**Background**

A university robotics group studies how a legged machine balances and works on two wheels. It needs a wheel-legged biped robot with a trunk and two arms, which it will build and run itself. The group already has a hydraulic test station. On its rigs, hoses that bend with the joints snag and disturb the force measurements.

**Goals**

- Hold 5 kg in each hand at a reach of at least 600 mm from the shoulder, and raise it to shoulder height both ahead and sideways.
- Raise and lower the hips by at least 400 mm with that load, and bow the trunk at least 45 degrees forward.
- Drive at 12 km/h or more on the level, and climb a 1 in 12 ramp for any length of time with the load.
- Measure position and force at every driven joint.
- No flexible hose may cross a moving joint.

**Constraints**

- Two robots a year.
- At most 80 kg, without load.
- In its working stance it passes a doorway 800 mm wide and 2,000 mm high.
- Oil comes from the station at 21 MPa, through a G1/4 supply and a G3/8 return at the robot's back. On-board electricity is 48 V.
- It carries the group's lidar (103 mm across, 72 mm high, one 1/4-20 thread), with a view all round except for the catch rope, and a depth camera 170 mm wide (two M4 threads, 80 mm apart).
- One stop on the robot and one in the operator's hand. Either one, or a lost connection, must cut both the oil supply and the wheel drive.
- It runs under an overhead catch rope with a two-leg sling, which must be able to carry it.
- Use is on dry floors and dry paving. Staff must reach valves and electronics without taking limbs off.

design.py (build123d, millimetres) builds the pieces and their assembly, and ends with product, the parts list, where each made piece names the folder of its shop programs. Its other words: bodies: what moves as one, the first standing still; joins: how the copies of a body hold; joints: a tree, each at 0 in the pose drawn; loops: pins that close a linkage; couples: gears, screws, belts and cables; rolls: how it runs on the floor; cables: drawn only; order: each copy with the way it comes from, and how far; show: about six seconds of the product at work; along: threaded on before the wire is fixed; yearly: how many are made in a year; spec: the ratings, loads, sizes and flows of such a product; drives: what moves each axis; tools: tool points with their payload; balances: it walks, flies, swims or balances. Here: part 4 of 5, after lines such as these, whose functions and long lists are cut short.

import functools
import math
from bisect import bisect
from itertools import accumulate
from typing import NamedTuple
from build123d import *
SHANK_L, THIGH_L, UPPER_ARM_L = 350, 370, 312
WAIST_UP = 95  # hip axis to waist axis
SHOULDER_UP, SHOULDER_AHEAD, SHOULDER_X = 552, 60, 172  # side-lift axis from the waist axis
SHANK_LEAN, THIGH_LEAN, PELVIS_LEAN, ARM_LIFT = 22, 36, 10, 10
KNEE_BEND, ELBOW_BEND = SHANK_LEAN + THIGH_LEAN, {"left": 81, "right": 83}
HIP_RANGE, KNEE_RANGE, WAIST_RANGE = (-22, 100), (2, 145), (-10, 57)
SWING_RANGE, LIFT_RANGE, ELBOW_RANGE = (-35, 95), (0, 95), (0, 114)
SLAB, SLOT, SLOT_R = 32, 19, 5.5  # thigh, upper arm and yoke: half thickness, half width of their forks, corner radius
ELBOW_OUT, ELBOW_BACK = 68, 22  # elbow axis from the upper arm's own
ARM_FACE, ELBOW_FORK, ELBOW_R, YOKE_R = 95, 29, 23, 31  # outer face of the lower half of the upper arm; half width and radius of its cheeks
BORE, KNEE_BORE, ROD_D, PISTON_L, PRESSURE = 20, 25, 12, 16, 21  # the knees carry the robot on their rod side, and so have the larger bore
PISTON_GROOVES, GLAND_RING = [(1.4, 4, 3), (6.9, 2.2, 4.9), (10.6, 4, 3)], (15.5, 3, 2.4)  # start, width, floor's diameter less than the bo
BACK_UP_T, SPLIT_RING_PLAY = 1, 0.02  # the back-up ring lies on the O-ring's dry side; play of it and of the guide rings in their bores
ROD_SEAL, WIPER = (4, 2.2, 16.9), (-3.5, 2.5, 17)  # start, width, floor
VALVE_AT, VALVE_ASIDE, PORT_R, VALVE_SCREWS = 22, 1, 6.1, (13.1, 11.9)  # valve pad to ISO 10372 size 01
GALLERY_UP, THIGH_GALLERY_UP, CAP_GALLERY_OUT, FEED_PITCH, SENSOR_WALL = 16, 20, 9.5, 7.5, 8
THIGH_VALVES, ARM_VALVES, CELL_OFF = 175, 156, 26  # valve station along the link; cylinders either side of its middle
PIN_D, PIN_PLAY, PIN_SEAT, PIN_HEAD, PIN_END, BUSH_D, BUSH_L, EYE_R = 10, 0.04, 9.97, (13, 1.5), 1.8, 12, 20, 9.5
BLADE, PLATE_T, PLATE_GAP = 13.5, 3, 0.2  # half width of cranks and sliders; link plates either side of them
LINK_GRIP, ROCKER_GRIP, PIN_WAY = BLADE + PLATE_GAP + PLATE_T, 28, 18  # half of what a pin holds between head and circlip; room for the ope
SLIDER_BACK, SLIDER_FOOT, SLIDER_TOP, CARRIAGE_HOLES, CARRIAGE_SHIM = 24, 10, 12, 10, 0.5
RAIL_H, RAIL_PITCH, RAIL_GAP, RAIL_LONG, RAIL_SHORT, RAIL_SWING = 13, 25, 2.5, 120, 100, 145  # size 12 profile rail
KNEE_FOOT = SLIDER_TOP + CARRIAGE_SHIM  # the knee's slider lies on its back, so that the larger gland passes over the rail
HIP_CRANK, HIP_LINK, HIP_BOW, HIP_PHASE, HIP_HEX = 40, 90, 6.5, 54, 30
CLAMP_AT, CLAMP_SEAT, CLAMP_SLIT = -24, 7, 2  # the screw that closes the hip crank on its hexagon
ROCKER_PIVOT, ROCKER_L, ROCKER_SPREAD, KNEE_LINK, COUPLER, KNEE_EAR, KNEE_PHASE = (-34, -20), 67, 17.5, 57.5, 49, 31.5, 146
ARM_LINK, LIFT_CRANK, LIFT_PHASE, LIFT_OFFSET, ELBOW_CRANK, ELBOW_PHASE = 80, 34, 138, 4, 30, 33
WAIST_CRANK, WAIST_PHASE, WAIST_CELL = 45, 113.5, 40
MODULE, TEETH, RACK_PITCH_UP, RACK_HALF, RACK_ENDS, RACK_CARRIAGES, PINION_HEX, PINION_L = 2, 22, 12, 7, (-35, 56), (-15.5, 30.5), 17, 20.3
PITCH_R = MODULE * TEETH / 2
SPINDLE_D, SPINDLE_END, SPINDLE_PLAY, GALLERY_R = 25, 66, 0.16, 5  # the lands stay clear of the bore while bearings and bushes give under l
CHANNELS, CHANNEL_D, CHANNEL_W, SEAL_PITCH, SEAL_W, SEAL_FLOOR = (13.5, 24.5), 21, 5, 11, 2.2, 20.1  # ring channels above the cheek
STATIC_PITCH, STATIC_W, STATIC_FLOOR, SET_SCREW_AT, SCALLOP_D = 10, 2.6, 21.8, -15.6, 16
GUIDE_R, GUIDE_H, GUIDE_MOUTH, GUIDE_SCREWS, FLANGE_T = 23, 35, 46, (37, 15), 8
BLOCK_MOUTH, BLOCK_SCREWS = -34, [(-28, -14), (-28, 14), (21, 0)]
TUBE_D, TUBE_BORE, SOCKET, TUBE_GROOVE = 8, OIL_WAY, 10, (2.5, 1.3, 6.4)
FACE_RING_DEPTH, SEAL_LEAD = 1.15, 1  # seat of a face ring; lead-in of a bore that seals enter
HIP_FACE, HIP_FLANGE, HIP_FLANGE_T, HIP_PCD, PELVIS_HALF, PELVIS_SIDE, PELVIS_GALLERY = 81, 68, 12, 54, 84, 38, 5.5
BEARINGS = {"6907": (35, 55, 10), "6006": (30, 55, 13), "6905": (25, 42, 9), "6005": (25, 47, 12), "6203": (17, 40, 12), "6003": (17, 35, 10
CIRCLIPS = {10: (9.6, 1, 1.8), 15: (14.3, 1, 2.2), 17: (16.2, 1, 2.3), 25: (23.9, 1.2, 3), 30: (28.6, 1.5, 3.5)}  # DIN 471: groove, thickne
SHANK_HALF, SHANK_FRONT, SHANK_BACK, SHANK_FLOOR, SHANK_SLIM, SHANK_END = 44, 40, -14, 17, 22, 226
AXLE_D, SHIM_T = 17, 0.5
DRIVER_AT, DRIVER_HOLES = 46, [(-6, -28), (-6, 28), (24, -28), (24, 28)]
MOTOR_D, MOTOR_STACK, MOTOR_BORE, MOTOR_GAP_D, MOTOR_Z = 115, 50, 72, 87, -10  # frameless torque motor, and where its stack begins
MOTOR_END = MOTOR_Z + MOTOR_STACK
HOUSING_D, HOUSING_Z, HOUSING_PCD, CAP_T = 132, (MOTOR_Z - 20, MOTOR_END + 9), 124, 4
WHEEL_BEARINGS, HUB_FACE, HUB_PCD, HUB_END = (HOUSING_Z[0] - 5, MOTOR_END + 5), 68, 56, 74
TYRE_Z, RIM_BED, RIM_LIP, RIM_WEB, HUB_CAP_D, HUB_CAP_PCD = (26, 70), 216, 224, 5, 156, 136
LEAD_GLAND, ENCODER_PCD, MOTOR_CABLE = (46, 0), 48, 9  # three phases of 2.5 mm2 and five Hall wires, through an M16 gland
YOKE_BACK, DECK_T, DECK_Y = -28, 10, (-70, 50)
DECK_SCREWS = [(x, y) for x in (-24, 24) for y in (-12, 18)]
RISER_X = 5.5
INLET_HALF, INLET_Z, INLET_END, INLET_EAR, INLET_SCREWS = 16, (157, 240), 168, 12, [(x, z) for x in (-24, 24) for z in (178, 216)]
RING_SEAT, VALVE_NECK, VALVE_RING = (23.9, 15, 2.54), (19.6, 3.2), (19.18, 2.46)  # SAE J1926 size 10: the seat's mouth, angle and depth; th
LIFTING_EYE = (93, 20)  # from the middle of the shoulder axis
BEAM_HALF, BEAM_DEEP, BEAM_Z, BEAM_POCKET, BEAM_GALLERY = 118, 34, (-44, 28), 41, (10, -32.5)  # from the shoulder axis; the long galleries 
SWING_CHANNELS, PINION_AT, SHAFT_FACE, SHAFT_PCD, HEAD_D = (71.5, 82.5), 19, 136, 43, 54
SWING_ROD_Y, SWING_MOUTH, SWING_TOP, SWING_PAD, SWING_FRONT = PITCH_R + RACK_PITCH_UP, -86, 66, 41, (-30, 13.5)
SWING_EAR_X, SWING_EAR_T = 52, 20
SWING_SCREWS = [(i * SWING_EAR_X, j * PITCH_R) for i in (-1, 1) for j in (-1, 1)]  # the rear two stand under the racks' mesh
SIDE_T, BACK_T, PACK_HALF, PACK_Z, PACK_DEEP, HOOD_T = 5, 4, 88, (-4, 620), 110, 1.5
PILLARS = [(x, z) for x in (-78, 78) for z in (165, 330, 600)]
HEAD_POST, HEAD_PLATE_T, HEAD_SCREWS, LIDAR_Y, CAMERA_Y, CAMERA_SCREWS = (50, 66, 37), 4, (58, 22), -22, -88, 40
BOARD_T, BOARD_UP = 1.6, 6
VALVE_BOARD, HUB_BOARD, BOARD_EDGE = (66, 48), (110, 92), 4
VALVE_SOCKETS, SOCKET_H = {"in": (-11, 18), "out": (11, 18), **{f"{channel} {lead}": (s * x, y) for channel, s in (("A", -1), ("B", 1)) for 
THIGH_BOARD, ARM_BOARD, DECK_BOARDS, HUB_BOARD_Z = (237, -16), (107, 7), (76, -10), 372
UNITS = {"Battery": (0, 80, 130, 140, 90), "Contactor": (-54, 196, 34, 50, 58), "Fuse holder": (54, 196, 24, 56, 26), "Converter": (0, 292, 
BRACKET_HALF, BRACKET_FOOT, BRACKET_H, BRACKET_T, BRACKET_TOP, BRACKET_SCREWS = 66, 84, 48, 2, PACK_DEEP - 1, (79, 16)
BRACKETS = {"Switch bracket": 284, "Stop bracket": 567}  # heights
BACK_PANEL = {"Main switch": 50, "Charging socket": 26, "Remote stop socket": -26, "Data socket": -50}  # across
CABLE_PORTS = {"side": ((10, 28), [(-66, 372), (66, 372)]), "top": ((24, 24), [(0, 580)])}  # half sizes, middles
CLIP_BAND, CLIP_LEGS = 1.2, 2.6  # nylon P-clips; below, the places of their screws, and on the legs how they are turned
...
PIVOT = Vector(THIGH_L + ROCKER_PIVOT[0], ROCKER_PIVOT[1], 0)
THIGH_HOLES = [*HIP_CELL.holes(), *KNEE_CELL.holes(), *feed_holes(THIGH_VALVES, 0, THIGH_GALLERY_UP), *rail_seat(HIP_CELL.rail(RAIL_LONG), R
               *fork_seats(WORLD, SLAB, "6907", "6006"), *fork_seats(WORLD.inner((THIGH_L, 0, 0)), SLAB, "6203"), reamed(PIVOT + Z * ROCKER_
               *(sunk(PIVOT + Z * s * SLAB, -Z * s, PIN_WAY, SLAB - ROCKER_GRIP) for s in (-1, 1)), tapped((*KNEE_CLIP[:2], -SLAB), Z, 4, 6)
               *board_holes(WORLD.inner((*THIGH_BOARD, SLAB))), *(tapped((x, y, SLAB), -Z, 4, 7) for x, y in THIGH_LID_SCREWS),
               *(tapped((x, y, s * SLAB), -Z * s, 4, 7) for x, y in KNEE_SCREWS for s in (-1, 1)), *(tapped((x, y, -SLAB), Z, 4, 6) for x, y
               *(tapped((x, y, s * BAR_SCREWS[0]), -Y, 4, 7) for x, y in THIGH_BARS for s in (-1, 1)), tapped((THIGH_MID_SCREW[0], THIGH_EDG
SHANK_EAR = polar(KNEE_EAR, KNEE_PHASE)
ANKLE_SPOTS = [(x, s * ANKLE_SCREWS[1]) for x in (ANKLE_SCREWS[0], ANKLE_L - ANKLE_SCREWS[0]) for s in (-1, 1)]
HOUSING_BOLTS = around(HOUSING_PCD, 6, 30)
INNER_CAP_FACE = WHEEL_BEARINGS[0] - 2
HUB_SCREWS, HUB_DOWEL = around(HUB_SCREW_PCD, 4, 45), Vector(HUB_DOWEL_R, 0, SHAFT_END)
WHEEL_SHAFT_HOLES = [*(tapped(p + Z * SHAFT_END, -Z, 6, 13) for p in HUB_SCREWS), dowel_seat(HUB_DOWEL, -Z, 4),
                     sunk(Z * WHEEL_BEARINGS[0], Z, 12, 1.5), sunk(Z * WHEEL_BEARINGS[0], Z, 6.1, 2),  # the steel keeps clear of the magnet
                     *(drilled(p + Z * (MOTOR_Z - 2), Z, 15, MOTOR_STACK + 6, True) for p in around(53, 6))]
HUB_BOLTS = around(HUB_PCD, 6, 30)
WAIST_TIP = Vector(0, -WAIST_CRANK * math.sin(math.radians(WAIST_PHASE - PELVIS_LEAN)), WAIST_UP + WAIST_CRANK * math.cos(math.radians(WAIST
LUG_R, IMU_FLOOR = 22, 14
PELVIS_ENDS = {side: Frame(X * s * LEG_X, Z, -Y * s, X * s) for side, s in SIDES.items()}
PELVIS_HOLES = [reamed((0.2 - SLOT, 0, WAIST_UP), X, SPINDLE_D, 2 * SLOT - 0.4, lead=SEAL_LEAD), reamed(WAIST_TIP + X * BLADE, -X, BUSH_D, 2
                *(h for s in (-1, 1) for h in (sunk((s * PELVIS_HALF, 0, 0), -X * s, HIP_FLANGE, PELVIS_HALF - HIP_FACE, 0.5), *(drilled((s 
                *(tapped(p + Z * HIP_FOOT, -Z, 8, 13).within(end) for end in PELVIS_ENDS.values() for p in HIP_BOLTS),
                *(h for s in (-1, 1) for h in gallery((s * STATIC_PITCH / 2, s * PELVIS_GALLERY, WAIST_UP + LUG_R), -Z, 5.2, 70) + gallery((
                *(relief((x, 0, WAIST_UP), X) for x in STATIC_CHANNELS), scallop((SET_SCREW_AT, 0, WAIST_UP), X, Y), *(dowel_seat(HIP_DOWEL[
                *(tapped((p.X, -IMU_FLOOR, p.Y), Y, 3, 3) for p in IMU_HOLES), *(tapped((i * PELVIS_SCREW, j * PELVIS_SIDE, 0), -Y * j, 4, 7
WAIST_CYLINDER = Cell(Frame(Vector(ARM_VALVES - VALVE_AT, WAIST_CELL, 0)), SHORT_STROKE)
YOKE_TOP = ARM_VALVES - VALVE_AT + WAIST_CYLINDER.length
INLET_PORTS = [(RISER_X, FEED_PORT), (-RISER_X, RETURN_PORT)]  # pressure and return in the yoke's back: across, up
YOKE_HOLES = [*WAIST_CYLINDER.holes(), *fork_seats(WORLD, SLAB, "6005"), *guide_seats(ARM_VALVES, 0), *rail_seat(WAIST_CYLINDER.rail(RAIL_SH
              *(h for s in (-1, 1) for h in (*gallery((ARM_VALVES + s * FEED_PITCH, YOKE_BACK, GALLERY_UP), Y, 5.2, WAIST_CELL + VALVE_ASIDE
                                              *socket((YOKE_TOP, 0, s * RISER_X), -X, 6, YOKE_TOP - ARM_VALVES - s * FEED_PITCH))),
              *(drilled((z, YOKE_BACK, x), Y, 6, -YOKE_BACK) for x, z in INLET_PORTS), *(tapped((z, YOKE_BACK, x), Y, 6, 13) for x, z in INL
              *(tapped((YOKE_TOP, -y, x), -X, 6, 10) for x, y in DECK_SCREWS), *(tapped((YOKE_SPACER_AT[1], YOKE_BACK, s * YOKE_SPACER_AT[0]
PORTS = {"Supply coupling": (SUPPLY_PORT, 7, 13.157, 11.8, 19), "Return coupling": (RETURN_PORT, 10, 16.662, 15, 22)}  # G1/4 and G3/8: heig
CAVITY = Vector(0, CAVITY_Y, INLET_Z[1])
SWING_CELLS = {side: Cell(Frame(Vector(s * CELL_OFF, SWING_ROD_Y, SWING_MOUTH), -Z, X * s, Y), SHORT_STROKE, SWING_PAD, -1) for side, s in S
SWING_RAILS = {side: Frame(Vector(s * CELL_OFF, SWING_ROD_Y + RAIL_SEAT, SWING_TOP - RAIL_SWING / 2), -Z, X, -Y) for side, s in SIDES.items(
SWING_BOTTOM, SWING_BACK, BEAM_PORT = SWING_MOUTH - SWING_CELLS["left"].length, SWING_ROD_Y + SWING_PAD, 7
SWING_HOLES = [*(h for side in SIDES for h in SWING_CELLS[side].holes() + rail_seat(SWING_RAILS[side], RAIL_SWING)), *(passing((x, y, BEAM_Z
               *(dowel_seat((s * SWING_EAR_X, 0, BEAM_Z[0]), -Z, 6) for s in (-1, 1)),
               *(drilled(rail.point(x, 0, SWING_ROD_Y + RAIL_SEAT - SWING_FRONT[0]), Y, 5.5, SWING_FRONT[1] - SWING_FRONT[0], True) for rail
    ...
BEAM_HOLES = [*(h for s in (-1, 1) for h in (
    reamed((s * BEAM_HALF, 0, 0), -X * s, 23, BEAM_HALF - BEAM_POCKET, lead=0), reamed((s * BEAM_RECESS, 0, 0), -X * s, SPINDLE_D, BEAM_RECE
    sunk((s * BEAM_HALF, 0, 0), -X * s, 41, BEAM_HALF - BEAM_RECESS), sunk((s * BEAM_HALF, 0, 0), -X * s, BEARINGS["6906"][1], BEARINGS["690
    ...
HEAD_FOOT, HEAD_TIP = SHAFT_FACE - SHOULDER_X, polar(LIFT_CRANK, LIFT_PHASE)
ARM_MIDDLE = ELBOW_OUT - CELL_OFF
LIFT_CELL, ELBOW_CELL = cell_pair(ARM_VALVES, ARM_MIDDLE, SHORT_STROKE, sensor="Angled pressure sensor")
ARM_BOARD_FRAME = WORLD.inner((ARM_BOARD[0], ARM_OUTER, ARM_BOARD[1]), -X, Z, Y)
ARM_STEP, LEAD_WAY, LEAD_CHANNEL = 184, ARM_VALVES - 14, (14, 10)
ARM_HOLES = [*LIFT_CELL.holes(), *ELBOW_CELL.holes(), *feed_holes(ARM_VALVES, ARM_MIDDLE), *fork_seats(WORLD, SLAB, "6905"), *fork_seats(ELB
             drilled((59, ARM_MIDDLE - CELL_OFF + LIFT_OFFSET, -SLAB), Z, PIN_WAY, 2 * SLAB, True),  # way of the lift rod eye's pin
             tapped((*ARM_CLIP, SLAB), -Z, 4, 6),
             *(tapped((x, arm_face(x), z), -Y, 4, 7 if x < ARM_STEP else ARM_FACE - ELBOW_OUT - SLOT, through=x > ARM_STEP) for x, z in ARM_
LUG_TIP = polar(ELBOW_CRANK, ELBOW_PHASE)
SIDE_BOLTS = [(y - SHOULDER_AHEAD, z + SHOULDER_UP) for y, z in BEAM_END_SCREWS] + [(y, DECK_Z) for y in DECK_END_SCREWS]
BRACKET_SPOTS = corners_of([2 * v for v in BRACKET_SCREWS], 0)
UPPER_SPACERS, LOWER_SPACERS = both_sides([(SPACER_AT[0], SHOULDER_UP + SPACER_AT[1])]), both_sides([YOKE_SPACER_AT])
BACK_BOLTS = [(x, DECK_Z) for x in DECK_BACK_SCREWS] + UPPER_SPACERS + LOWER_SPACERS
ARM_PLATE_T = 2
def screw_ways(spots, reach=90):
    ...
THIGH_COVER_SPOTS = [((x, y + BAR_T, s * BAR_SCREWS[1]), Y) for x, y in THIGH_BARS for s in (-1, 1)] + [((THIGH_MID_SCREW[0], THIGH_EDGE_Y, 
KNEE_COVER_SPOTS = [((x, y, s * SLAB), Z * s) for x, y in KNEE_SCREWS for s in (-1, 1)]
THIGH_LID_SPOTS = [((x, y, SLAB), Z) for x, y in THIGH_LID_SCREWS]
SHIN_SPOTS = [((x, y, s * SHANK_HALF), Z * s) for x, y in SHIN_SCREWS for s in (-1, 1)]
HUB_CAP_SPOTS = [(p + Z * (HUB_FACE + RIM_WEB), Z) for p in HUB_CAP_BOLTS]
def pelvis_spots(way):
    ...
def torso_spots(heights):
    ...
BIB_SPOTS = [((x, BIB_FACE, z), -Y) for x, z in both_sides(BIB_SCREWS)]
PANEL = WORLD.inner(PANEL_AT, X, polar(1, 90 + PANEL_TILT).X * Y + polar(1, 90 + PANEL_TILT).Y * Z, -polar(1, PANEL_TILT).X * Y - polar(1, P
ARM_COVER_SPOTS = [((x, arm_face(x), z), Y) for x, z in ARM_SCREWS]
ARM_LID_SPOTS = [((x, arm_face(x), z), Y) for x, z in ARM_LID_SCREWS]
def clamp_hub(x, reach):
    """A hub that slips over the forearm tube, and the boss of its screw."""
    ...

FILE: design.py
def make_sleeve():
    """The padded black sleeve of the forearm."""
    def skin(less):
        rows = [(x + less * (k == 0) + bool(less) * (k == len(SLEEVE_ROWS) - 1), r - less * (1.5 if k < 2 else 1)) for k, (x, r) in enumerate(SLEEVE_ROWS)]
        side = Edge.make_spline([Vector(x, r, 0) for x, r in rows])
        return Solid.revolve(Face(Wire([side, *Wire.make_polygon([side @ 1, (rows[-1][0], 0, 0), (rows[0][0], 0, 0), side @ 0], close=False).edges()])), 360, Axis.X)
    with BuildPart() as sleeve:
        add(skin(0))
        add(skin(WALL).cut(*clamp_hub(SLEEVE_SCREW, 14)), mode=Mode.SUBTRACT)
        add([post(TUBE_OD + 0.4, O, X * 300), post(44, O, X * (SLEEVE_SCREW - 26)), *screw_ways([((SLEEVE_SCREW, -TUBE_OD / 2, 0), -Y)])], mode=Mode.SUBTRACT)
    return sleeve.part


@functools.cache
def fist():
    wide, deep = SEAM_GROOVE
    slabs = [prism(oblong(WRIST, 420, -60, 60, 0, Plane.XY.offset(HAND_SEAM)), wide), prism(oblong(-60, 60, -60, 60, 0, Plane.YZ.offset(WRIST)), wide)]
    with BuildPart() as hand:
        add([pebble(HAND_ROWS, 0, 0, 22), pebble(THUMB_ROWS, 0, 10, 10)])
        add(slabs[0].fuse(slabs[1]).cut(pebble(HAND_ROWS, deep, 0, 22)), mode=Mode.SUBTRACT)
        add(pebble(HAND_ROWS, WALL, 0, 22).cut(*clamp_hub(HAND_SCREW, 120), *(post(EYE_WAY + 7, (x, 0, 0), (x, -70, 0)) for x in EYE_SCREWS)), mode=Mode.SUBTRACT)
        add([post(TUBE_OD + 0.4, X * 250, X * TUBE_END), post(TUBE_OD - 4, X * 250, X * (HAND_ROWS[-1][0] + 1)), *screw_ways([((HAND_SCREW, -TUBE_OD / 2, 0), -Y)]),
             *(post(EYE_WAY, (x, 0, 0), (x, -70, 0)) for x in EYE_SCREWS)], mode=Mode.SUBTRACT)
    return hand.part


def make_hand(side):
    return handed(fist(), side)


# ================================================================ where every copy goes, and in what order
PLACES, STROKES, BODIES = {}, {}, {"pelvis": []}
ORDER, JOINS, JOINTS, LOOPS, COUPLES, DRIVES = [], [], [], [], [], []


def listed(v):
    return [round(c, 5) for c in v]


def copies(name, piece):
    return [place * piece for place in PLACES[name]]


class Bench(NamedTuple):
    """The steps that build one group. Places and ways are given in `frame`; new copies belong to `body`."""
    name: str
    frame: Frame
    body: str
    steps: list

    def on(self, frame=None, body=None):
        return self._replace(frame=frame or self.frame, body=body or self.body)

    def within(self, frame, body=None):
        return self.on(self.frame.inner(*frame), body)

    def beside(self, name):
        return self._replace(name=f"{self.name} {name}", steps=[])

    def copy(self, name, frame=WORLD, flat=False):
        PLACES.setdefault(name, []).append(self.frame.inner(*frame).location(flat))
        BODIES.setdefault(self.body, []).append(copy := f"{name}-{len(PLACES[name])}")
        return copy

    def step(self, new, *moves, **more):
        """moves: the straight ways from its place outward."""
        moves = [self.frame.way(move) for move in moves]
        way = {"path": [listed(m) for m in moves]} if len(moves) > 1 else {"from": listed(moves[0].normalized()), "travel": round(moves[0].length, 1)} if moves else {}
        self.steps.append({"put": new, **way, **more})
        return new[0]

    def lay(self, name, *moves, frame=WORLD, **more):
        """A piece that is handed, or the same on both sides of its xy plane."""
        return self.step([self.copy(name, frame, True)], *moves, **more)

    def stand(self, name, spots=(O,), *moves, z=Z, x=None, join=None, **more):
        """Copies with their z one way; join: (the piece that takes them, how)."""
        new = [self.copy(name, WORLD.facing(p, z, x)) for p in spots]
        JOINS.extend([copy, *join] for copy in new if join)
        return self.step(new, *moves, **more)

    def screws(self, kind, size, length, spots, out=Z, **more):
        return self.stand(f"{kind} M{size}x{length}", spots, Vector(out) * (length + 8), z=out, **more)

    def take(self, group, *moves):
        ORDER.append({"group": group.name, "steps": group.steps})
        self.step(["@" + group.name], *moves)

    def joint(self, name, on, moves, at=O, axis=Z, kind="hinge", **more):
        JOINTS.append({"name": name, "type": kind, "on": on, "moves": moves, "at": listed(self.frame.point(at)), "axis": listed(self.turning(axis) if kind == "hinge" else self.frame.way(axis)), **more})

    def turning(self, axis):
        """The axis of a turn from x towards y, in a left-handed frame too."""
        return self.frame.way(axis) * self.frame.x.cross(self.frame.y).dot(self.frame.z)


def bench(name, frame, body):
    return Bench(name, frame, body, [])


def axis(b, name, on, moves, span, pose, about=Z):
    b.joint(name, on, moves, axis=about, range=[span[0] - pose, span[1] - pose])


def thrust(bore, rod=0):
    return round(PRESSURE * math.pi / 4 * (bore ** 2 - rod ** 2), -2)


def servo(b, cell, name, by, out, span, pose, speed):
    """The cylinder of an axis: out(angle) is how far its rod stands out. At 21 MPa it pulls 4.2 kN and pushes 6.6 kN; the knee's 7.9 and 10.3."""
    STROKES[name] = lambda angle: round(out(angle) - out(pose), 2)
    b.within(cell.frame).joint(name + " stroke", b.body, name + " rod", O, -X, "slide", range=sorted(map(STROKES[name], span)))
    DRIVES.append({"joint": name + " stroke", "by": by, "rated": thrust(cell.bore, ROD_D), "peak": thrust(cell.bore), "speed": speed})


def fittings(b, holes, piece):
    """Plugs, dowels and pressure sensors in the holes that take them."""
    for hole in holes:
        if hole.fitting.startswith(("Plug", "Dowel")):
            b.stand(hole.fitting, [hole.at + hole.along * hole.depth * hole.fitting.startswith("Dowel")], hole.along * -20, z=-hole.along, join=(piece, "press"))
        elif hole.fitting.endswith("sensor"):
            b.stand(hole.fitting, [hole.at], hole.along * -20, z=-hole.along, x=X * (LEAD_WAY - hole.at.X) if "Angled" in hole.fitting else None)


def bush(b, piece, at=O):
    b.stand("Link bush", [Vector(at) - Z * BUSH_L / 2], Z * 30, join=(piece, "press"))


def bearing(b, number, z, out, housing, inner_body, snap=True):
    """Its outer face lies at z; it is pressed in from `out`."""
    seat, name = WORLD.facing(Z * z - out * BEARINGS[number][2], out), f"Bearing {number}" + " NR" * snap
    rings = [b.copy(f"{name} outer ring", seat), b.on(body=inner_body).copy(f"{name} inner ring", seat)]
    JOINS.append([rings[0], housing, "press"])
    b.step(rings, out * 25)


def circlip(b, shaft, z, *moves):
    b.stand(f"Circlip {shaft}", [Z * z], *(moves or [Z * 45]))


def seals(b, name, heights):
    """Rings that are stretched over a shaft into their grooves."""
    b.stand(name, [Z * z for z in heights], in_place="opened")


def rail(b, frame, length):
    b = b.within(frame)
    b.stand(f"Rail {length}", [O], Z * 3, X * -130)
    b.screws("Cap screw", 3, 8, [(x, 0, 3.5) for x in rail_holes(length)])


def carriage(b, frame, at, body):
    b.within(frame, body).stand("Carriage", [X * at], X * -130)


KNEE_PARTS = {"Piston rod 71": "Knee piston rod", "Guide ring": "Knee guide ring", "Piston seal": "Knee piston seal", "Gland": "Knee gland", "Back-up ring": "Knee back-up ring",
              "O-ring 19x1.5": "O-ring 24x1.5", "Rod collar": "Knee rod collar"}


def cylinder(b, cell, out, name, clear=140):
    """Rod, gland and valve of one cylinder whose rod's shoulder stands `out` before its mouth. Returns the rod."""
    valve, b = b.within(cell.valve), b.within(cell.frame)
    axial = WORLD.facing(O, X)
    sized = lambda part: KNEE_PARTS.get(part, part) if cell.bore == KNEE_BORE else part
    kit = b.beside(name + " rod").within(axial)
    moving, face = kit.on(body=name + " rod"), rod_length(cell.stroke) - out
    rod = moving.stand(sized(f"Piston rod {cell.stroke}"), [Z * -out])
    for (start, width, _), ring in zip(PISTON_GROOVES, ("Guide ring", "Piston seal", "Guide ring")):
        seals(moving, sized(ring), [face + start + 0.1])
    gland = kit.beside("gland")
    gland.stand(sized("Gland"))
    for ring, z in (("Rod seal", ROD_SEAL[0] + 0.1), ("Wiper", WIPER[0] + 0.1), ("Back-up ring", GLAND_RING[0]), ("O-ring 19x1.5", GLAND_RING[0] + (BACK_UP_T + GLAND_RING[1]) / 2)):
        seals(gland, sized(ring), [z])
    kit.take(gland, Z * -(out + 50))
    moving.stand(sized("Rod collar"), [Z * -out], Z * -20, z=-Z)
    b.take(kit, X * -clear)
    valve.stand("Servo valve", [O], Z * 30)
    valve.screws("Cap screw", 4, 12, [p + Z * VALVE_FOOT for p in corners_of([2 * v for v in VALVE_SCREWS], 0)])
    return rod


def probe(b, cell):
    b.within(cell.frame).stand(f"Position probe {cell.stroke}", [X * cell.length], X * (cell.stroke + 25), z=X)


def rod_end(b, name, offset=0):
    """A slider or an eye with its bush."""
    kit = b.beside(b.body + " end")
    bush(kit, kit.lay(name), Y * offset)
    return kit


def crosshead(b, cell, pin, name, length):
    """A cylinder with its slider on a rail; `pin` is how far the pin stands from the mouth."""
    rail(b, cell.rail(length), length)
    rod = cylinder(b, cell, pin - SLIDER_BACK, name)
    carriage(b, cell.rail(length), RAIL_GAP + length / 2 - pin, name + " rod")
    end = b.within(cell.frame.inner(X * -pin), name + " rod")
    up, top = (-1, FOOT) if cell.foot == KNEE_FOOT else (1, SLIDER_TOP)
    end.take(rod_end(end.within(WORLD.inner(O, X, Y * up, Z * up)), "Slider"), X * -14, Y * 60)
    end.stand("Carriage shim", [Y * -cell.foot], X * -30, Y * 60, z=Y)
    end.screws("Cap screw", 3, 25, [(x, top, z) for x, z in CARRIAGE_SPOTS], Y)
    probe(b, cell)
    return rod


def link_plates(b, name, body, start, end, *moves):
    frame = WORLD.turned(start, heading(end - start))
    b.step([b.on(body=body).copy(name, frame.inner(Z * s * (BLADE + PLATE_GAP + PLATE_T / 2)), True) for s in (-1, 1)], *moves)


def link_pin(b, body, at, name="Link pin", grip=LINK_GRIP):
    """The circlip's ears point away from the joint's axis."""
    b = b.on(body=body)
    b.stand(name, [at], Z * -80)
    b.stand(f"Circlip {PIN_D}", [at + Z * grip], Z * 40, x=b.turning(Z).dot(b.frame.z) * Z.cross(at))


def links(b, name, body, start, end, on, to, way):
    """Twin plates pinned to `on` at start and to `to` at end."""
    link_plates(b, name, body, start, end, way * 60)
    for at in (start, end):
        link_pin(b, body, at)
    close_loop(b, body, start, end, on, to)


def close_loop(b, body, start, end, on, to):
    b.joint(body, on, body, start)
    LOOPS.append({"between": [body, to], "at": listed(b.frame.point(end)), "axis": listed(b.frame.z)})


def on_line(tip, y, length, way):
    """The point on the line y that lies `length` from tip."""
    return Vector(tip.X + way * math.sqrt(length ** 2 - (tip.Y - y) ** 2), y, 0)


def board(b, name="Valve board", size=VALVE_BOARD):
    """On a mirrored limb both rows of sockets keep their sides, and the channels change places."""
    spots = corners_of(size, BOARD_EDGE)
    b.stand("Standoff M3x6", spots, Z * 15)
    b.stand(name, [Z * BOARD_UP], Z * 20, x=X * b.turning(Z).dot(b.frame.z))
    b.screws("Cap screw", 3, 6, [p + Z * (BOARD_UP + BOARD_T) for p in spots])


def oil_tube(b, length):
    """A tube along z from the origin, with its O-rings."""
    tube = b.beside(f"tube {len(PLACES.get('O-ring 6x1', ()))}")
    tube.stand(f"Oil tube {length}")
    seals(tube, "O-ring 6x1", [TUBE_GROOVE[0] + TUBE_GROOVE[1] / 2, length - TUBE_GROOVE[0] - TUBE_GROOVE[1] / 2])
    b.take(tube, Z * 20)


def oil_bridge(b, guide, station, middle=0):
    """Guide, tubes and port block go together first, and then over the spindle's end."""
    b = b.within(WORLD.inner(Z * SLAB))
    kit = b.beside(b.body + " oil bridge")
    fittings(kit, guide_holes(middle), (kit.lay if middle else kit.stand)(guide))
    for z in CHANNELS:
        oil_tube(kit.within(WORLD.facing((GUIDE_MOUTH - SOCKET, middle, z), X)), tube_length(station))
    kit.stand("Port block", [(station, middle, 0)], X * 20)
    kit.stand("O-ring 5x1.5", [(station + s * FEED_PITCH, middle, FACE_RING_DEPTH / 2) for s in (-1, 1)], Z * -10)
    b.take(kit, Z * 45)
    b.screws("Cap screw", 4, 14, [(GUIDE_SCREWS[0], middle + s * GUIDE_SCREWS[1], FLANGE_T) for s in (-1, 1)] + [(station + x, middle + y, FLANGE_T) for x, y in BLOCK_SCREWS])


def spindle(b, x=X):
    kit = b.beside(b.body + " spindle")
    fittings(kit.within(WORLD.facing(O, Z, x)), SPINDLE_HOLES, kit.stand("Oil spindle", x=x))
    seals(kit, "O-ring 21x2", [k * STATIC_PITCH for k in (-1, 0, 1)])
    seals(kit, "Rotary seal", [z + 0.1 for z in seal_places(GUIDE_CHANNELS)])
    b.take(kit, Z * -110)
    circlip(b, SPINDLE_D, SLAB)


def cover_screws(b, spots, length=10):
    for at, way in spots:
        b.stand(f"Button screw M4x{length}", [Vector(at) + way * BOSS_FLOOR], way * 58, z=way)


def clip(b, size, screw, toward, out, length=8):
    """A P-clip whose screw lies `toward` of its cables."""
    b.stand(f"Cable clip {size}", [Vector(screw) - toward * clip_reach(size)], out * 15, z=out, x=toward)
    b.screws("Button screw", 4, length, [Vector(screw) + out * CLIP_LEGS], out)


def cap(b, name, at, out, cover):
    b.stand(name, [at], out * 10, z=out, join=(cover, "glue"))


# ---------------------------------------------------------------- legs
MOTORS = {side: SHANK[side].inner(X * SHANK_L, -X) for side in SIDES}
DRIVER = WORLD.inner((DRIVER_AT, SHANK_FRONT, 0), X, -Z, Y)


def hub_motor(side):
    shank, wheel = f"{side} shank", f"{side} wheel"
    b = bench(f"{side} hub motor", MOTORS[side], shank)
    housing = b.stand("Motor housing")
    stator = [b.copy("Motor stator", WORLD.facing(Z * MOTOR_Z)), b.copy("Motor winding", WORLD.facing(Z * MOTOR_Z, -Z)), b.copy("Motor winding", WORLD.facing(Z * MOTOR_END))]
    JOINS.append([stator[0], housing, "glue"])
    b.step(stator, Z * -80)
    outer = b.beside("outer cap")
    bearing(outer, "6006", WHEEL_BEARINGS[1], -Z, outer.stand("Outer motor cap"), wheel, False)
    b.take(outer, Z * 20)
    b.screws("Cap screw", 4, 12, [p + Z * (HOUSING_Z[1] + CAP_T) for p in HOUSING_BOLTS])
    rotor = b.beside("rotor").on(body=wheel)
    shaft = rotor.stand("Wheel shaft")
    fittings(rotor, WHEEL_SHAFT_HOLES, shaft)
    magnets = rotor.stand("Motor rotor", [Z * (MOTOR_Z - 2)], Z * -80, join=(shaft, "glue"))
    rotor.stand("Encoder magnet", [Z * (WHEEL_BEARINGS[0] - 1)], Z * -10, join=(shaft, "glue"))
    b.take(rotor, Z * -110)
    inner = b.beside("inner cap")
    bearing(inner, "6004", WHEEL_BEARINGS[0] + BEARINGS["6004"][2], Z, inner.stand("Inner motor cap"), wheel, False)
    b.take(inner, Z * -25)
    b.screws("Cap screw", 4, 12, [p + Z * (HOUSING_Z[0] - CAP_T) for p in HOUSING_BOLTS], -Z)
    b.stand("Cable gland", [(*LEAD_GLAND, HOUSING_Z[0] - CAP_T)], Z * -15, z=-Z)
    b.stand("Wheel encoder", [Z * INNER_CAP_FACE], Z * -15, z=-Z, x=Y)
    b.screws("Cap screw", 3, 8, [p + Z * (INNER_CAP_FACE - 2) for p in around(ENCODER_PCD, 2, 90)], -Z)
    b.joint(wheel, shank, wheel, axis=-Z)
    DRIVES.append({"joint": wheel, "by": [stator[0], magnets], "rated": 8.2, "peak": 23, "speed": 1550})  # together 117 N for any time, a slope of 10 degrees, and 330 N for seconds
    return b


def road_wheel(b):
    b.stand("Wheel hub", [O], Z * 25)
    b.screws("Cap screw", 6, 20, [p + Z * HUB_END for p in HUB_SCREWS])
    rim_kit = b.beside(b.body)
    rim_kit.stand("Tyre", join=(rim_kit.stand("Rim"), "glue"), in_place="opened")
    b.take(rim_kit, Z * 65)
    b.screws("Cap screw", 5, 12, [p + Z * (HUB_FACE + RIM_WEB) for p in HUB_BOLTS])
    b.stand("Hub cap", [O], Z * 25)
    cover_screws(b, HUB_CAP_SPOTS, 8)


def lower_leg(side):
    b = bench(f"{side} shank", SHANK[side], f"{side} shank")
    bush(b, b.lay("Shank"), SHANK_EAR)
    b.stand("Ankle block", [X * SHANK_END], X * 30)
    b.take(hub_motor(side), X * 30)
    b.screws("Cap screw", 6, 45, [(SHANK_END + x, y, -SHANK_SLIM) for x, y in ANKLE_SPOTS], -Z)
    road_wheel(b.on(MOTORS[side], f"{side} wheel"))
    on_front = b.within(DRIVER)
    on_front.stand("Wheel driver", [O], Z * 25)
    on_front.screws("Cap screw", 3, 8, [(x, y, 3) for x, y in DRIVER_HOLES])
    for size, (x, y, half, turn) in SHANK_CLIPS.items():
        clip(b, size, (x, y, -half), polar(1, turn), -Z)
    return b


HIP_CRANK_FRAME = WORLD.turned(O, -HIP_PHASE - THIGH_LEAN)


def hip_linkage(angle):
    """The crank's tip and the slider's pin, in the thigh."""
    tip = polar(HIP_CRANK, -HIP_PHASE - angle)
    return tip, on_line(tip, -CELL_OFF, HIP_LINK, 1)


def knee_linkage(angle):
    """The shank's ear, the rocker's two eyes and the slider's pin, in the thigh."""
    ear = X * THIGH_L + polar(KNEE_EAR, KNEE_PHASE - angle)
    span = (ear - PIVOT).length
    swing = heading(ear - PIVOT) + math.degrees(math.acos((span ** 2 + ROCKER_L ** 2 - COUPLER ** 2) / (2 * span * ROCKER_L)))
    driven = PIVOT + polar(ROCKER_L, swing + ROCKER_SPREAD)
    return ear, PIVOT + polar(ROCKER_L, swing), driven, on_line(driven, CELL_OFF, KNEE_LINK, -1)


def leg(side):
    thigh, shank, hip, knee, rocker = (f"{side} {name}" for name in ("thigh", "shank", "hip", "knee", "rocker"))
    b = bench(f"{side} leg", THIGH[side], thigh)
    block = b.lay(f"Thigh {side}")
    fittings(b, THIGH_HOLES, block)
    (tip, hip_pin), (ear, coupled, driven, knee_pin) = hip_linkage(THIGH_LEAN), knee_linkage(KNEE_BEND)
    hip_rod = crosshead(b, HIP_CELL, HIP_CELL.frame.origin.X - hip_pin.X, hip, RAIL_LONG)
    knee_rod = crosshead(b, KNEE_CELL, knee_pin.X - KNEE_CELL.frame.origin.X, knee, RAIL_LONG)
    at_knee = b.within(WORLD.inner(X * THIGH_L))
    for s, number in ((-1, "6907"), (1, "6006")):
        bearing(b, number, s * SLAB, Z * s, block, "pelvis")
        bearing(at_knee, "6203", s * SLAB, Z * s, block, shank)
    board(b.within(WORLD.inner((*THIGH_BOARD, SLAB))))
    axis(b, hip, "pelvis", thigh, HIP_RANGE, THIGH_LEAN)
    axis(at_knee, knee, thigh, shank, KNEE_RANGE, KNEE_BEND, -Z)
    servo(b, HIP_CELL, hip, [block, hip_rod], lambda angle: -hip_linkage(angle)[-1].X, HIP_RANGE, THIGH_LEAN, 280)  # bends with up to 265 N m, stretches with 170; 400 degrees a second
    servo(b, KNEE_CELL, knee, [block, knee_rod], lambda angle: knee_linkage(angle)[-1].X, KNEE_RANGE, KNEE_BEND, 280)  # stretches with up to 280 N m, and 183 from the deepest squat; 450 degrees a second, on 8.2 L/min
    # The deepest squat with full hands pulls 3.9 kN, 104 bar; while it sinks, the valve keeps the cap end filled up to 4.7 kN.
    lower = lower_leg(side)
    link_plates(lower.on(b.frame), "Coupler link", knee + " coupler", coupled, ear, Y * 40)
    link_pin(lower.on(b.frame), knee + " coupler", ear)
    b.take(lower, polar(110, -KNEE_BEND / 2))
    at_knee = at_knee.on(body=shank)
    at_knee.stand("Knee shim", [Z * SLAB, Z * (-SLAB - SHIM_T)], polar(60, 180 - KNEE_BEND / 2))
    at_knee.stand("Knee axle", [O], Z * -100)
    circlip(at_knee, AXLE_D, SHANK_HALF)
    kit = b.beside("rocker").on(body=rocker)
    piece = kit.lay("Knee rocker", frame=WORLD.turned(PIVOT, heading(driven - PIVOT)))
    for at in (PIVOT, driven, coupled):
        bush(kit, piece, at)
    link_plates(kit, "Knee link", knee + " link", knee_pin, driven, Y * 40)
    link_pin(kit, knee + " link", driven)
    b.take(kit, Y * 90)
    link_pin(b, thigh, PIVOT, "Rocker pin", ROCKER_GRIP)
    link_pin(b, knee + " link", knee_pin)
    link_pin(b, knee + " coupler", coupled)
    b.joint(rocker, thigh, rocker, PIVOT)
    close_loop(b, knee + " link", knee_pin, driven, knee + " rod", rocker)
    close_loop(b, knee + " coupler", coupled, ear, rocker, shank)
    crank = b.beside("crank").on(body="pelvis")
    bush(crank, crank.lay("Hip crank", frame=HIP_CRANK_FRAME), tip)
    b.take(crank, X * -70)
    links(b, "Hip link", hip + " link", tip, hip_pin, "pelvis", hip + " rod", -Y)
    for x, y, turn in THIGH_CLIPS:
        clip(b, 10, (x, y, -SLAB), polar(1, turn), -Z)
    x, y, turn = KNEE_CLIP
    b.stand(f"Spacer M4x{KNEE_CLIP_UP}", [(x, y, -SLAB)], Z * -15, z=-Z)
    clip(b, 10, (x, y, -SLAB - KNEE_CLIP_UP), polar(1, turn), -Z)
    for x, y in THIGH_BARS:
        b.stand("Cover bar", [(x, y, 0)], Y * 15, z=Y, x=Z)
        b.screws("Button screw", 4, 12, [(x, y + BAR_T, s * BAR_SCREWS[0]) for s in (-1, 1)], Y)
    return b


def leg_covers(b, side):
    b = b.on(THIGH[side], f"{side} thigh")
    upper, lower = b.lay(f"Thigh cover {side}", Y * 150), b.lay(f"Knee cover {side}", Y * 110)
    cover_screws(b, THIGH_COVER_SPOTS[:-1], 8)
    cover_screws(b, THIGH_COVER_SPOTS[-1:] + KNEE_COVER_SPOTS)
    b.lay(f"Thigh lid {side}", Z * 60)
    cover_screws(b, THIGH_LID_SPOTS)
    cap(b, "Hip cap", Z * THIGH_ROWS[0][5], Z, upper)
    for s in (-1, 1):
        cap(b, "Joint cap", (THIGH_L, 0, s * KNEE_SIDE), Z * s, lower)
    b = b.on(SHANK[side], f"{side} shank")
    b.lay("Shin cover", Y * 60)
    cover_screws(b, SHIN_SPOTS)


# ---------------------------------------------------------------- arms
def lift_linkage(angle):
    tip = polar(LIFT_CRANK, LIFT_PHASE - angle)
    return tip, on_line(tip, ARM_MIDDLE - CELL_OFF + LIFT_OFFSET, ARM_LINK, 1)


def elbow_linkage(angle):
    tip = polar(ELBOW_CRANK, ELBOW_PHASE + angle)
    return tip, on_line(tip, ELBOW_BACK, ARM_LINK, -1)


def upper_limb(side):
    arm, fore, lift, elbow = (f"{side} {name}" for name in ("upper arm", "forearm", "shoulder lift", "elbow"))
    b = bench(f"{side} arm", ARM[side], arm)
    block = b.lay(f"Upper arm {side}")
    fittings(b, ARM_HOLES, block)
    at_elbow = b.on(ELBOW[side])
    lift_pin, (tip, elbow_pin) = lift_linkage(ARM_LIFT)[-1], elbow_linkage(ELBOW_BEND[side])
    lift_rod = cylinder(b, LIFT_CELL, LIFT_CELL.frame.origin.X - lift_pin.X - SLIDER_BACK, lift)
    eye = b.within(WORLD.inner(lift_pin - Y * LIFT_OFFSET), lift + " rod")
    eye.take(rod_end(eye, "Lift rod eye", LIFT_OFFSET), X * -14, Y * -60)
    probe(b, LIFT_CELL)
    elbow_rod = cylinder(b, ELBOW_CELL, UPPER_ARM_L + elbow_pin.X - ELBOW_CELL.frame.origin.X - SLIDER_BACK, elbow)
    for s in (-1, 1):
        bearing(b, "6905", s * SLAB, Z * s, block, f"{side} shoulder")
        bearing(at_elbow, "6003", s * ELBOW_FORK, Z * s, block, fore)
    board(b.within(ARM_BOARD_FRAME))
    clip(b, 4, (*ARM_CLIP, SLAB), X, Z)
    axis(b, lift, f"{side} shoulder", arm, LIFT_RANGE, ARM_LIFT)
    axis(at_elbow, elbow, arm, fore, ELBOW_RANGE, ELBOW_BEND[side])
    servo(b, LIFT_CELL, lift, [block, lift_rod], lambda angle: -lift_linkage(angle)[-1].X, LIFT_RANGE, ARM_LIFT, 120)  # lifts with 90 to 145 N m, 200 degrees a second
    servo(b, ELBOW_CELL, elbow, [block, elbow_rod], lambda angle: elbow_linkage(angle)[-1].X, ELBOW_RANGE, ELBOW_BEND[side], 105)  # bends with 60 to 125 N m, 200 degrees a second
    kit = bench(fore, FOREARM[side], fore)
    bush(kit, kit.lay("Forearm lug"), LUG_TIP)
    kit.lay("Forearm tube", X * 45)
    kit.screws("Button screw", 5, 12, [(x, -TUBE_OD / 2, 0) for x in LUG_SCREWS], -Y)
    linkage = kit.on(ELBOW[side])
    eye = linkage.within(WORLD.turned(elbow_pin, 180), elbow + " rod")
    eye.take(rod_end(eye, "Rod eye"), X * 30)
    links(linkage, "Arm link", elbow + " link", elbow_pin, tip, elbow + " rod", fore, Y)
    at_elbow.take(kit, X * 160)
    probe(b, ELBOW_CELL)
    turning = b.on(FOREARM[side], fore)
    turning.stand("Elbow axle", [O], Z * 70, z=-Z)
    turning.stand("Circlip 17", [Z * -ELBOW_FORK], Z * -15, z=-Z)
    turning.screws("Set screw", 5, 6, [Y * -(AXLE_D / 2 + 6)], -Y)
    return b

def shoulder(b, side):
    s, body, tooth = SIDES[side], f"{side} shoulder", polar(1, PINION_TURN)
    pinion = b.on(BEAM, body).stand("Pinion", [X * s * PINION_AT], X * -s * (PINION_AT + PINION_L / 2), Z * 70, z=X * s, x=(0, tooth.X, tooth.Y))
    COUPLES.append({"follows": f"{body} swing", "drive": f"{body} swing stroke", "ratio": round(-math.degrees(1 / PITCH_R), 5), "between": [pinion, RACKS[side]]})
    b = b.on(BEAM.inner(O, -Z, Y * s, X * s), body)
    kit = b.beside(side + " shoulder")
    fittings(kit, SHAFT_HOLES, kit.stand("Shoulder shaft"))
    seals(kit, "Rotary seal", [z + 0.1 for z in seal_places(SWING_CHANNELS)])
    head = kit.beside("head").on(SHOULDER[side])
    bush(head, head.lay("Shoulder head"), HEAD_TIP)
    head.stand("O-ring 5x1.5", [(0, HEAD_FOOT + FACE_RING_DEPTH / 2, z) for z in STATIC_CHANNELS], Y * -10, z=Y)
    kit.take(head, Z * 15)
    kit.screws("Cap screw", 5, 14, [p + Z * (SHAFT_FLANGE + 5.5) for p in SHAFT_BOLTS], -Z)
    b.take(kit, Z * 125)
    circlip(b, 15, PINION_AT - CIRCLIPS[15][1], Z * -8, X * -60)
    b = b.on(ARM[side], f"{side} upper arm")
    b.take(upper_limb(side), polar(90, 40))
    spindle(b.on(SHOULDER[side], body))
    b.on(SHOULDER[side], body).screws("Set screw", 4, 6, [(-SPINDLE_D / 2 - 6, 0, k * SET_SCREW_AT) for k in (-1, 1)], -X)
    links(b, "Arm link", f"{side} shoulder lift link", *lift_linkage(ARM_LIFT)[::-1], f"{side} shoulder lift rod", body, polar(1, 125))
    oil_bridge(b, f"Arm oil guide {side}", ARM_VALVES, ARM_MIDDLE)


def arm_covers(b, side):
    b = b.on(ARM[side], f"{side} upper arm")
    b.lay("Arm plate", Z * -20, frame=WORLD.inner(Z * (-SLAB - ARM_PLATE_T / 2)))
    b.screws("Button screw", 4, 8, [(x, y, -SLAB - ARM_PLATE_T) for x, y in ARM_PLATE_SCREWS], -Z)
    cover = b.lay(f"Arm cover {side}", Y * 150, frame=WORLD.inner(O, X.rotate(Axis.Y, -ARM_COVER_TURN), Y, Z.rotate(Axis.Y, -ARM_COVER_TURN)))
    cover_screws(b, ARM_COVER_SPOTS)
    b.lay(f"Arm lid {side}", Y * 50)
    cover_screws(b, ARM_LID_SPOTS)
    JOINS.append([b.lay("Arm trim", Z * -15, frame=WORLD.inner(Z * (ARM_ROWS[3][2] - TRIM_T / 2))), cover, "glue"])
    cap(b, "Joint cap", Z * -SHOULDER_BOSS, -Z, cover)
    cap(b, "Joint cap", (UPPER_ARM_L, ARM_ROWS[-1][1], ELBOW_BACK), Y, cover)
    b = b.on(FOREARM[side], f"{side} forearm")
    for name, x in (("Forearm sleeve", SLEEVE_SCREW), (f"Hand {side}", HAND_SCREW)):
        b.lay(name, X * 310)
        cover_screws(b, [((x, -TUBE_OD / 2, 0), -Y)], 8)
    b.lay("Load eye", X * 130)
    b.stand("Button screw M5x12", [(x, -TUBE_OD / 2, 0) for x in EYE_SCREWS], Y * -58, z=-Y)


# ---------------------------------------------------------------- trunk
def hips(b):
    block = b.stand("Pelvis")
    fittings(b, PELVIS_HOLES, block)
    bush(b.within(WORLD.facing(WAIST_TIP, X)), block)
    b.stand("Inertial unit", [Y * -IMU_FLOOR], Y * -40, z=-Y)
    b.screws("Cap screw", 3, 6, [(p.X, -IMU_FLOOR - 3, p.Y) for p in IMU_HOLES], -Y)
    for side in SIDES:
        end = b.within(PELVIS_ENDS[side])
        kit = end.beside(side + " hip spindle")
        shaft = kit.stand(f"Hip spindle {side}")
        fittings(kit, END_GALLERIES, shaft)
        seals(kit, "Rotary seal", [z + 0.1 for z in seal_places(GUIDE_CHANNELS)])
        kit.stand("O-ring 6x1.5", [(0, s * PELVIS_GALLERY, HIP_FOOT + FACE_RING_DEPTH / 2) for s in (-1, 1)], Z * -10)
        end.take(kit, Z * 15)
        end.screws("Cap screw", 8, 25, [p + Z * (HIP_FOOT + HIP_FLANGE_T) for p in HIP_BOLTS])
        end.take(leg(side), Z * 150)
        circlip(end, 30, SLAB)
        b.on(THIGH[side]).within(HIP_CRANK_FRAME).screws("Cap screw", 6, 20, [(CLAMP_AT, -CLAMP_SEAT, 0)], -Y)
        JOINS.append([f"Hip crank-{len(PLACES['Hip crank'])}", shaft, "clamp"])
        oil_bridge(b.on(THIGH[side], f"{side} thigh"), "Oil guide", THIGH_VALVES)


def waist_linkage(angle):
    tip = polar(WAIST_CRANK, WAIST_PHASE - angle)
    return tip, on_line(tip, WAIST_CELL, ARM_LINK, 1)


def waist(b):
    b = b.on(YOKE, "torso")
    kit = b.beside("yoke")
    block = kit.lay("Waist yoke")
    fittings(kit, YOKE_HOLES, block)
    tip, pin = waist_linkage(0)
    rod = crosshead(kit, WAIST_CYLINDER, WAIST_CYLINDER.frame.origin.X - pin.X, "waist", RAIL_SHORT)
    for s in (-1, 1):
        bearing(kit, "6005", s * SLAB, Z * s, block, "pelvis")
    b.take(kit, Y * -90)
    axis(b, "waist", "pelvis", "torso", WAIST_RANGE, 0)
    servo(b, WAIST_CYLINDER, "waist", [block, rod], lambda angle: -waist_linkage(angle)[-1].X, WAIST_RANGE, 0, 95)  # straightens with 240 to 295 N m, 120 degrees a second
    spindle(b.on(body="pelvis"))
    b.on(PELVIS, "pelvis").screws("Set screw", 4, 8, [(SET_SCREW_AT, SPINDLE_D / 2 + 8, WAIST_UP)], Y)
    links(b, "Arm link", "waist link", pin, tip, "waist rod", "pelvis", Y)
    oil_bridge(b, "Oil guide", ARM_VALVES)


RISER_L = SHOULDER_UP + SWING_BOTTOM - YOKE_TOP + 2 * SOCKET
RACKS = {}
RACK_AT, PINION_TURN = 11.5, 30  # with the arms hanging: the rack's middle above the axis; a tooth from the back towards the top


def shoulder_girdle(b):
    b = b.on(BEAM).beside("shoulder beam")
    block = b.stand("Swing block")
    fittings(b, SWING_HOLES, block)
    for side, cell in SWING_CELLS.items():
        name = f"{side} shoulder swing"
        rail(b, SWING_RAILS[side], RAIL_SWING)
        rod = cylinder(b, cell, RACK_AT - RACK_ENDS[1] - SWING_MOUTH, name, 200)
        for middle in reversed(RACK_CARRIAGES):
            carriage(b, SWING_RAILS[side], SWING_RAILS[side].origin.Z - RACK_AT + middle, name + " rod")
        on_rod = b.within(Frame(Vector(cell.frame.origin.X, SWING_ROD_Y, RACK_AT), -Z, -Y, X), name + " rod")
        RACKS[side] = on_rod.lay("Rack", X * -120)
        on_rod.stand("Carriage shim", [(middle, -SLIDER_FOOT, 0) for middle in RACK_CARRIAGES], Z * SIDES[side] * 40, z=Y)
        on_rod.screws("Cap screw", 3, 10, RACK_SCREWS, Y)
        probe(b, cell)
        axis(b.within(WORLD.facing(X * SIDES[side] * SHOULDER_X, -X)), name, "torso", f"{side} shoulder", SWING_RANGE, 0)
        servo(b, cell, name, [block, rod], lambda angle: -math.radians(angle) * PITCH_R, SWING_RANGE, 0, 80)  # lifts with 92 N m, 200 degrees a second
    b.stand("O-ring 5x1.5", [(s * RISER_X, s * BEAM_PORT, BEAM_Z[0] - FACE_RING_DEPTH / 2) for s in (-1, 1)], Z * 10)
    kit = b.beside("block")
    beam = kit.stand("Shoulder beam")
    fittings(kit, BEAM_HOLES, beam)
    for side, s in SIDES.items():
        end = kit.within(WORLD.facing(O, X * s, Z))
        bearing(end, "6906", BEAM_HALF, Z, beam, f"{side} shoulder", False)
        end.stand("Shoulder bush", [Z * BEAM_POCKET], Z * -25, X * 60, join=(beam, "press"))
    kit.stand("Eye bolt", both_sides([(*LIFTING_EYE, BEAM_Z[1])]), Z * 25)
    b.take(kit, Z * 120)
    b.screws("Cap screw", 8, 35, [(x, y, BEAM_Z[0] - SWING_EAR_T) for x, y in SWING_SCREWS], -Z)
    return b


def trunk(b):
    b = b.on(TORSO, "torso")
    deck = b.within(WORLD.inner(Z * YOKE_TOP))
    deck.stand("Deck", [O], Z * 30)
    deck.screws("Cap screw", 6, 20, [(x, y, DECK_T) for x, y in DECK_SCREWS])
    for s in (-1, 1):
        board(deck.within(WORLD.inner((s * DECK_BOARDS[0], DECK_BOARDS[1], DECK_T))))
        oil_tube(deck.within(WORLD.inner((s * RISER_X, 0, -SOCKET))), RISER_L)
    b.take(shoulder_girdle(b), Z * 30)
    for s in SIDES.values():
        b.stand("Side plate", [X * (BEAM_HALF if s > 0 else -BEAM_HALF - SIDE_T)], X * s * 20, z=X, x=Y)
        b.screws("Button screw", 5, 12, [(s * (BEAM_HALF + SIDE_T), y, z) for y, z in SIDE_BOLTS], X * s)
    inlet = b.beside("inlet")
    inlet.stand("Inlet block")
    inlet.stand("O-ring 7x1.5", [(x, FACE_RING_DEPTH / 2 - YOKE_BACK, z) for x, z in INLET_PORTS], Y * -10, z=Y)
    b.take(inlet, Y * 60)
    b.screws("Cap screw", 6, 25, [(x, INLET_EAR - YOKE_BACK, z) for x, z in INLET_SCREWS], Y)


def trunk_covers(b):
    for way, name in ((-1, "front"), (1, "back")):
        b.on(PELVIS, "pelvis").stand(f"Pelvis cover {name}", [O], Y * way * 90)
        cover_screws(b.on(PELVIS, "pelvis"), pelvis_spots(way))
    b = b.on(TORSO, "torso")
    kit = b.beside("belly")
    belly = kit.stand("Belly cover")
    kit.stand("Waist guard", [O], Z * -15, join=(belly, "glue"))
    kit.stand("Insert M4", [at for at, _ in BIB_SPOTS], Y * -12, z=-Y, join=(belly, "press"))
    face = kit.within(PANEL)
    face.stand("Insert M3", both_sides(PANEL_SCREWS), Z * 12, join=(belly, "press"))
    panel = face.beside("panel")
    plate = panel.stand("Control panel")
    for name, xs in (("Red rocker switch", SWITCHES[::3]), ("Green rocker switch", SWITCHES[1:3])):
        panel.stand(name, [(x, SWITCH_CUT[2], PANEL_T) for x in xs], Z * 35, join=(plate, "snap"))
    panel.stand("Push button", [(x, BUTTONS[1], PANEL_T) for x in BUTTONS[0]], Z * 30)
    panel.stand("Button nut", [(x, BUTTONS[1], 0) for x in BUTTONS[0]], Z * -25, z=-Z)
    face.take(panel, Z * 35)
    face.screws("Button screw", 3, 8, [(x, y, PANEL_T) for x, y in both_sides(PANEL_SCREWS)])
    b.take(kit, Y * -120)
    cover_screws(b, torso_spots(BELLY_SCREWS), 8)
    b.stand("Chest cover", [O], Y * -200)
    cover_screws(b, torso_spots(CHEST_SCREWS) + BIB_SPOTS, 8)


BACK_FACE = DECK_Y[1] + BACK_T
BACK = TORSO.inner(Y * BACK_FACE, X, Z, Y)  # across, up, backward


def bracket(b, name):
    kit, under = b.beside(name.lower()), BRACKET_TOP - BRACKET_T
    kit.stand(name)
    for part, x in BACK_PANEL.items() if name == "Switch bracket" else [("Stop button", 0)]:
        nut = {"Stop button": "Stop button nut", "Data socket": "Socket nut", "Remote stop socket": "Socket nut"}.get(part, "Button nut")
        seat, behind, way = (under, BRACKET_TOP, -Z) if part == "Main switch" else (BRACKET_TOP, under, Z)
        kit.stand(part, [(x, 0, seat)], way * 50)
        kit.stand(nut, [(x, 0, behind)], way * -50, z=-way)
    b.take(kit, Z * 120)
    b.screws("Button screw", 4, 6, [p + Z * BRACKET_T for p in BRACKET_SPOTS])


def pack(b):
    b = b.on(BACK, "torso")
    b.stand("Spacer M5x35", [(x, z, SWING_BACK - SHOULDER_AHEAD - BACK_FACE) for x, z in UPPER_SPACERS], Z * 20)
    b.stand("Spacer M5x22", [(x, z, -YOKE_BACK - BACK_FACE) for x, z in LOWER_SPACERS], Z * 20)
    plate = b.beside("back plate")
    plate.stand("Back plate", z=-Z)
    for name, (_, middles) in CABLE_PORTS.items():
        plate.stand(f"Edge trim {name}", middles, z=-Z, in_place="opened")
    for size, at in BACK_CLIPS.items():
        for s in (-1, 1):
            clip(plate, size, (s * at[0], at[1], -BACK_T), X * s, -Z, 6)
    b.take(plate, Z * 140)
    b.screws("Button screw", 5, 12, BACK_BOLTS)
    for name, (x, z, *_) in UNITS.items():
        b.stand(name, [(x, z, 0)], Z * 20)
        b.screws("Cap screw", 4, 8, [p + Vector(x, z, 3) for p in unit_holes(name)])
    board(b.within(WORLD.inner(Y * HUB_BOARD_Z, -X)), "Hub board", HUB_BOARD)
    cartridge = b.on(TORSO.inner(CAVITY)).beside("stop valve")
    cartridge.stand("Stop valve", x=-X)
    seals(cartridge, "Stop valve O-ring", [-RING_SEAT[2] / 2])
    b.on(TORSO).take(cartridge, Z * 55)
    for name, z in BRACKETS.items():
        bracket(b.within(WORLD.inner(Y * z)), name)
    b.stand("Pillar M4x110", PILLARS, Z * 20)
    top = PACK_DEEP + HOOD_T
    b.stand("Pack hood", [Z * top], Z * 120, z=-Z)
    b.screws("Button screw", 4, 8, [(x, z, top) for x, z in PILLARS])
    for name, (z, *_) in PORTS.items():
        b.on(TORSO).stand(name, [(0, INLET_END, z)], Y * 25, z=Y)


HEAD = BEAM.inner(Z * (BEAM_Z[1] + HEAD_POST[2]))


def head(b):
    b = b.on(HEAD, "torso")
    for s in (-1, 1):
        b.stand("Head post", [Z * -HEAD_POST[2]], Z * 20, x=X * s)
    kit = b.beside("head")
    kit.stand("Head plate")
    kit.step([kit.copy(f"Lidar {part}", WORLD.inner((0, LIDAR_Y, HEAD_PLATE_T))) for part in ("base", "window", "cap")], Z * 20)
    kit.stand("Lidar screw", [Y * LIDAR_Y], Z * -20, z=-Z)
    kit.stand("Depth camera", [Y * CAMERA_Y], Z * -20)
    kit.screws("Button screw", 4, 10, [(s * CAMERA_SCREWS, CAMERA_Y, HEAD_PLATE_T) for s in (-1, 1)])
    b.take(kit, Z * 60)
    b.screws("Cap screw", 5, 50, [p + Z * HEAD_PLATE_T for p in corners_of([2 * v for v in HEAD_SCREWS], 0)])


def build():
    b = bench("robot", PELVIS, "pelvis")
    for stage in (hips, waist, trunk, trunk_covers):
        stage(b)
    for side in SIDES:
        shoulder(b, side)
    pack(b)
    head(b)
    for side in SIDES:
        leg_covers(b, side)
        arm_covers(b, side)
    ORDER.extend(b.steps)


build()


# Diameter, the way in which it leaves, the way in which it arrives, and its points link by link.
# Between two clips a cable is free to slide: the bows beside the yoke, behind the shoulders and under the thigh covers are the slack of the joints.
BOARD_PLACES = {"thigh": WORLD.inner((*THIGH_BOARD, SLAB)), "arm": ARM_BOARD_FRAME, **{f"{side} deck": WORLD.inner((s * DECK_BOARDS[0], DECK_BOARDS[1], YOKE_TOP + DECK_T)) for side, s in SIDES.items()}}


def plugged(place, name):
    return BOARD_PLACES[place].point(*VALVE_SOCKETS[name], BOARD_UP + BOARD_T + SOCKET_H)


ONCE = [
    (5, Z, -Y, ("torso", (0, 149, 119), (22, 153, 143), (48, 130, 176), (54, 88, 182))),  # battery plus to fuse
    (5, Z, -Z, ("torso", (54, 85, 214), (36, 80, 246), (-4, 78, 252), (-42, 100, 246), (-54, 117, 212.5))),  # fuse to contactor
    (5, Y, -Y, ("torso", (-54, 120, 183.5), (-55, 145, 207), (-57, 132, 279), (-21, 111, 361), (0, 77, 375.6))),  # contactor to hub
    (5, X, -Y, ("torso", (4, 149, 45), (36, 155, 84), (36, 150, 170), (31, 126, 280), (14, 112, 352), (0, 77, 368.4))),  # battery minus to hub
    (3, Y, Y, ("torso", (54, 88, 210), (51, 111, 260), (50, 129, 272))),  # fuse to main switch
    (3, -Y, Z, ("torso", (50, 129, 296), (44, 104, 273), (42, 84, 247), (35, 68, 263))),  # main switch to converter
    (4, -Y, -Z, ("torso", (26, 147, 284), (26, 123, 250), (26, 120, 150))),  # charging socket to the battery's protection board
    (5, -Y, -Y, ("torso", (-26, 144, 284), (-30, 114, 305), (-2, 104, 333), (24, 70.1, 335))),  # remote stop socket to hub
    (5, -Y, Z, ("torso", (-50, 144, 284), (-48, 124, 296), (-29, 113, 387), (-30, 98, 422))),  # data socket to computer
    (3, -X, Z, ("torso", (-4, 149, 45), (-28, 153, 76), (-28, 150, 160), (-28, 112, 216), (-35, 68, 263))),  # battery minus to converter
    (4, Z, -Y, ("torso", (-40, 72, 321), (-6, 114, 354), (-46, 137, 354), (-41, 73.6, 348))),  # converter to hub
    (4, Y, X, ("torso", (-8, 70.1, 357.5), (-14, 95, 338), (-48, 107, 308), (-28, 114, 289))),  # stop valve
    (3, Y, -Z, ("torso", (-40, 70.1, 396), (-62, 76, 239), (-62, 75, 221))),  # contactor coil
    (4, Y, Y, ("torso", (-24, 70.1, 396), (-44, 123, 422), (-52, 118, 523), (-20, 104, 560), (0, 123, 567))),  # stop button
    (4, Y, Z, ("torso", (25, 70.1, 396), (25, 88, 404), (25, 95, 422))),  # computer: power and bus
    (3, Y, -Y, ("torso", (40, 70.1, 396), (76, 100, 432), (61, 76, 547), (20, 56, 593), (7, -1, 627), (6, -31, 631))),  # lidar: power
    (4, Z, -Y, ("torso", (-15, 80, 534), (-8, 10, 624), (-6, -31, 631))),  # lidar: Ethernet
    (3, Z, -Y, ("torso", (30, 80, 534), (23, 41, 599), (46, 16, 602), (48, -22, 599), (40, -131, 600))),  # camera
    (4, Y, -Z, ("torso", (24, 70.1, 348), (52, 121, 376), (66, 51, 352), plugged("left deck", "out"))),  # deck boards: bus
    (4, Z, -Z, ("torso", plugged("left deck", "in"), (-52, 9, 290), plugged("right deck", "out"))),  # deck boards: bus, onward
    (3, Y, -X, ("torso", (39, 70.1, 348), (77, 114, 358), (64, 51, 351), (59, 28, 299), (54, 26, 246), (56, 42, 194), (68, 30, 158), (76, 2, 126), (75, -6, 98), (65, 15, 72), (40, 34, 52), (25, 38, 30)), ("pelvis", (25, 26, 52), (57, -39, 42), (24, -26, 0))),  # inertial unit
    (7, Y, -Z, ("torso", (-22, 73.6, 335), (-43, 111, 341), (-78, 95, 356), (-63, 39, 351), (-53, -13, 324), (-68, -50, 249), (0, -100, 185))),  # control panel: switches
    (4, Y, -Z, ("torso", (-26, 70.1, 348), (-39, 98, 350), (-63, 86, 362), (-62, 48, 359), (-77, -25, 322), (-69, -59, 242), (-8, -100, 185))),  # control panel: buttons
    (2, Z, -Z, ("torso", (55, -41, 173), (71, -48, 283), plugged("left deck", "A valve"))),  # waist valve
    (2, -X, -Z, ("torso", (-30, -35, 156), (-51, -53, 251), plugged("left deck", "A rod end"))),  # waist rod-end pressure
    (2, -X, -Z, ("torso", (-30, -47, 226.2), (-63, -52, 257), plugged("left deck", "A cap end"))),  # waist cap-end pressure
    (2, Z, -Z, ("torso", (0, -40, 255), (53, -34, 282), plugged("left deck", "A position"))),  # waist position
    (2, Z, -Z, ("torso", (27, 38, 461), (61, 32, 489), plugged("left deck", "B valve"))),  # left swing valve
    (2, -Y, -Z, ("torso", (21, -56, 444), (60, -51, 296), plugged("left deck", "B rod end"))),  # left swing rod-end pressure
    (2, -Y, -Z, ("torso", (33, -56, 373.8), (82, -31, 284), plugged("left deck", "B cap end"))),  # left swing cap-end pressure
    (2, -Z, -Z, ("torso", (26, -26, 345), (31, -27, 323), plugged("left deck", "B position"))),  # left swing position
    (2, Z, -Z, ("torso", (-27, 38, 461), (-61, 32, 489), plugged("right deck", "A valve"))),  # right swing valve
    (2, -Y, -Z, ("torso", (-21, -56, 444), (-61, -50, 298), plugged("right deck", "A rod end"))),  # right swing rod-end pressure
    (2, -Y, -Z, ("torso", (-33, -56, 373.8), (-82, -30, 282), plugged("right deck", "A cap end"))),  # right swing cap-end pressure
    (2, -Z, -Z, ("torso", (-26, -26, 345), (-30, -26, 321), plugged("right deck", "A position"))),  # right swing position
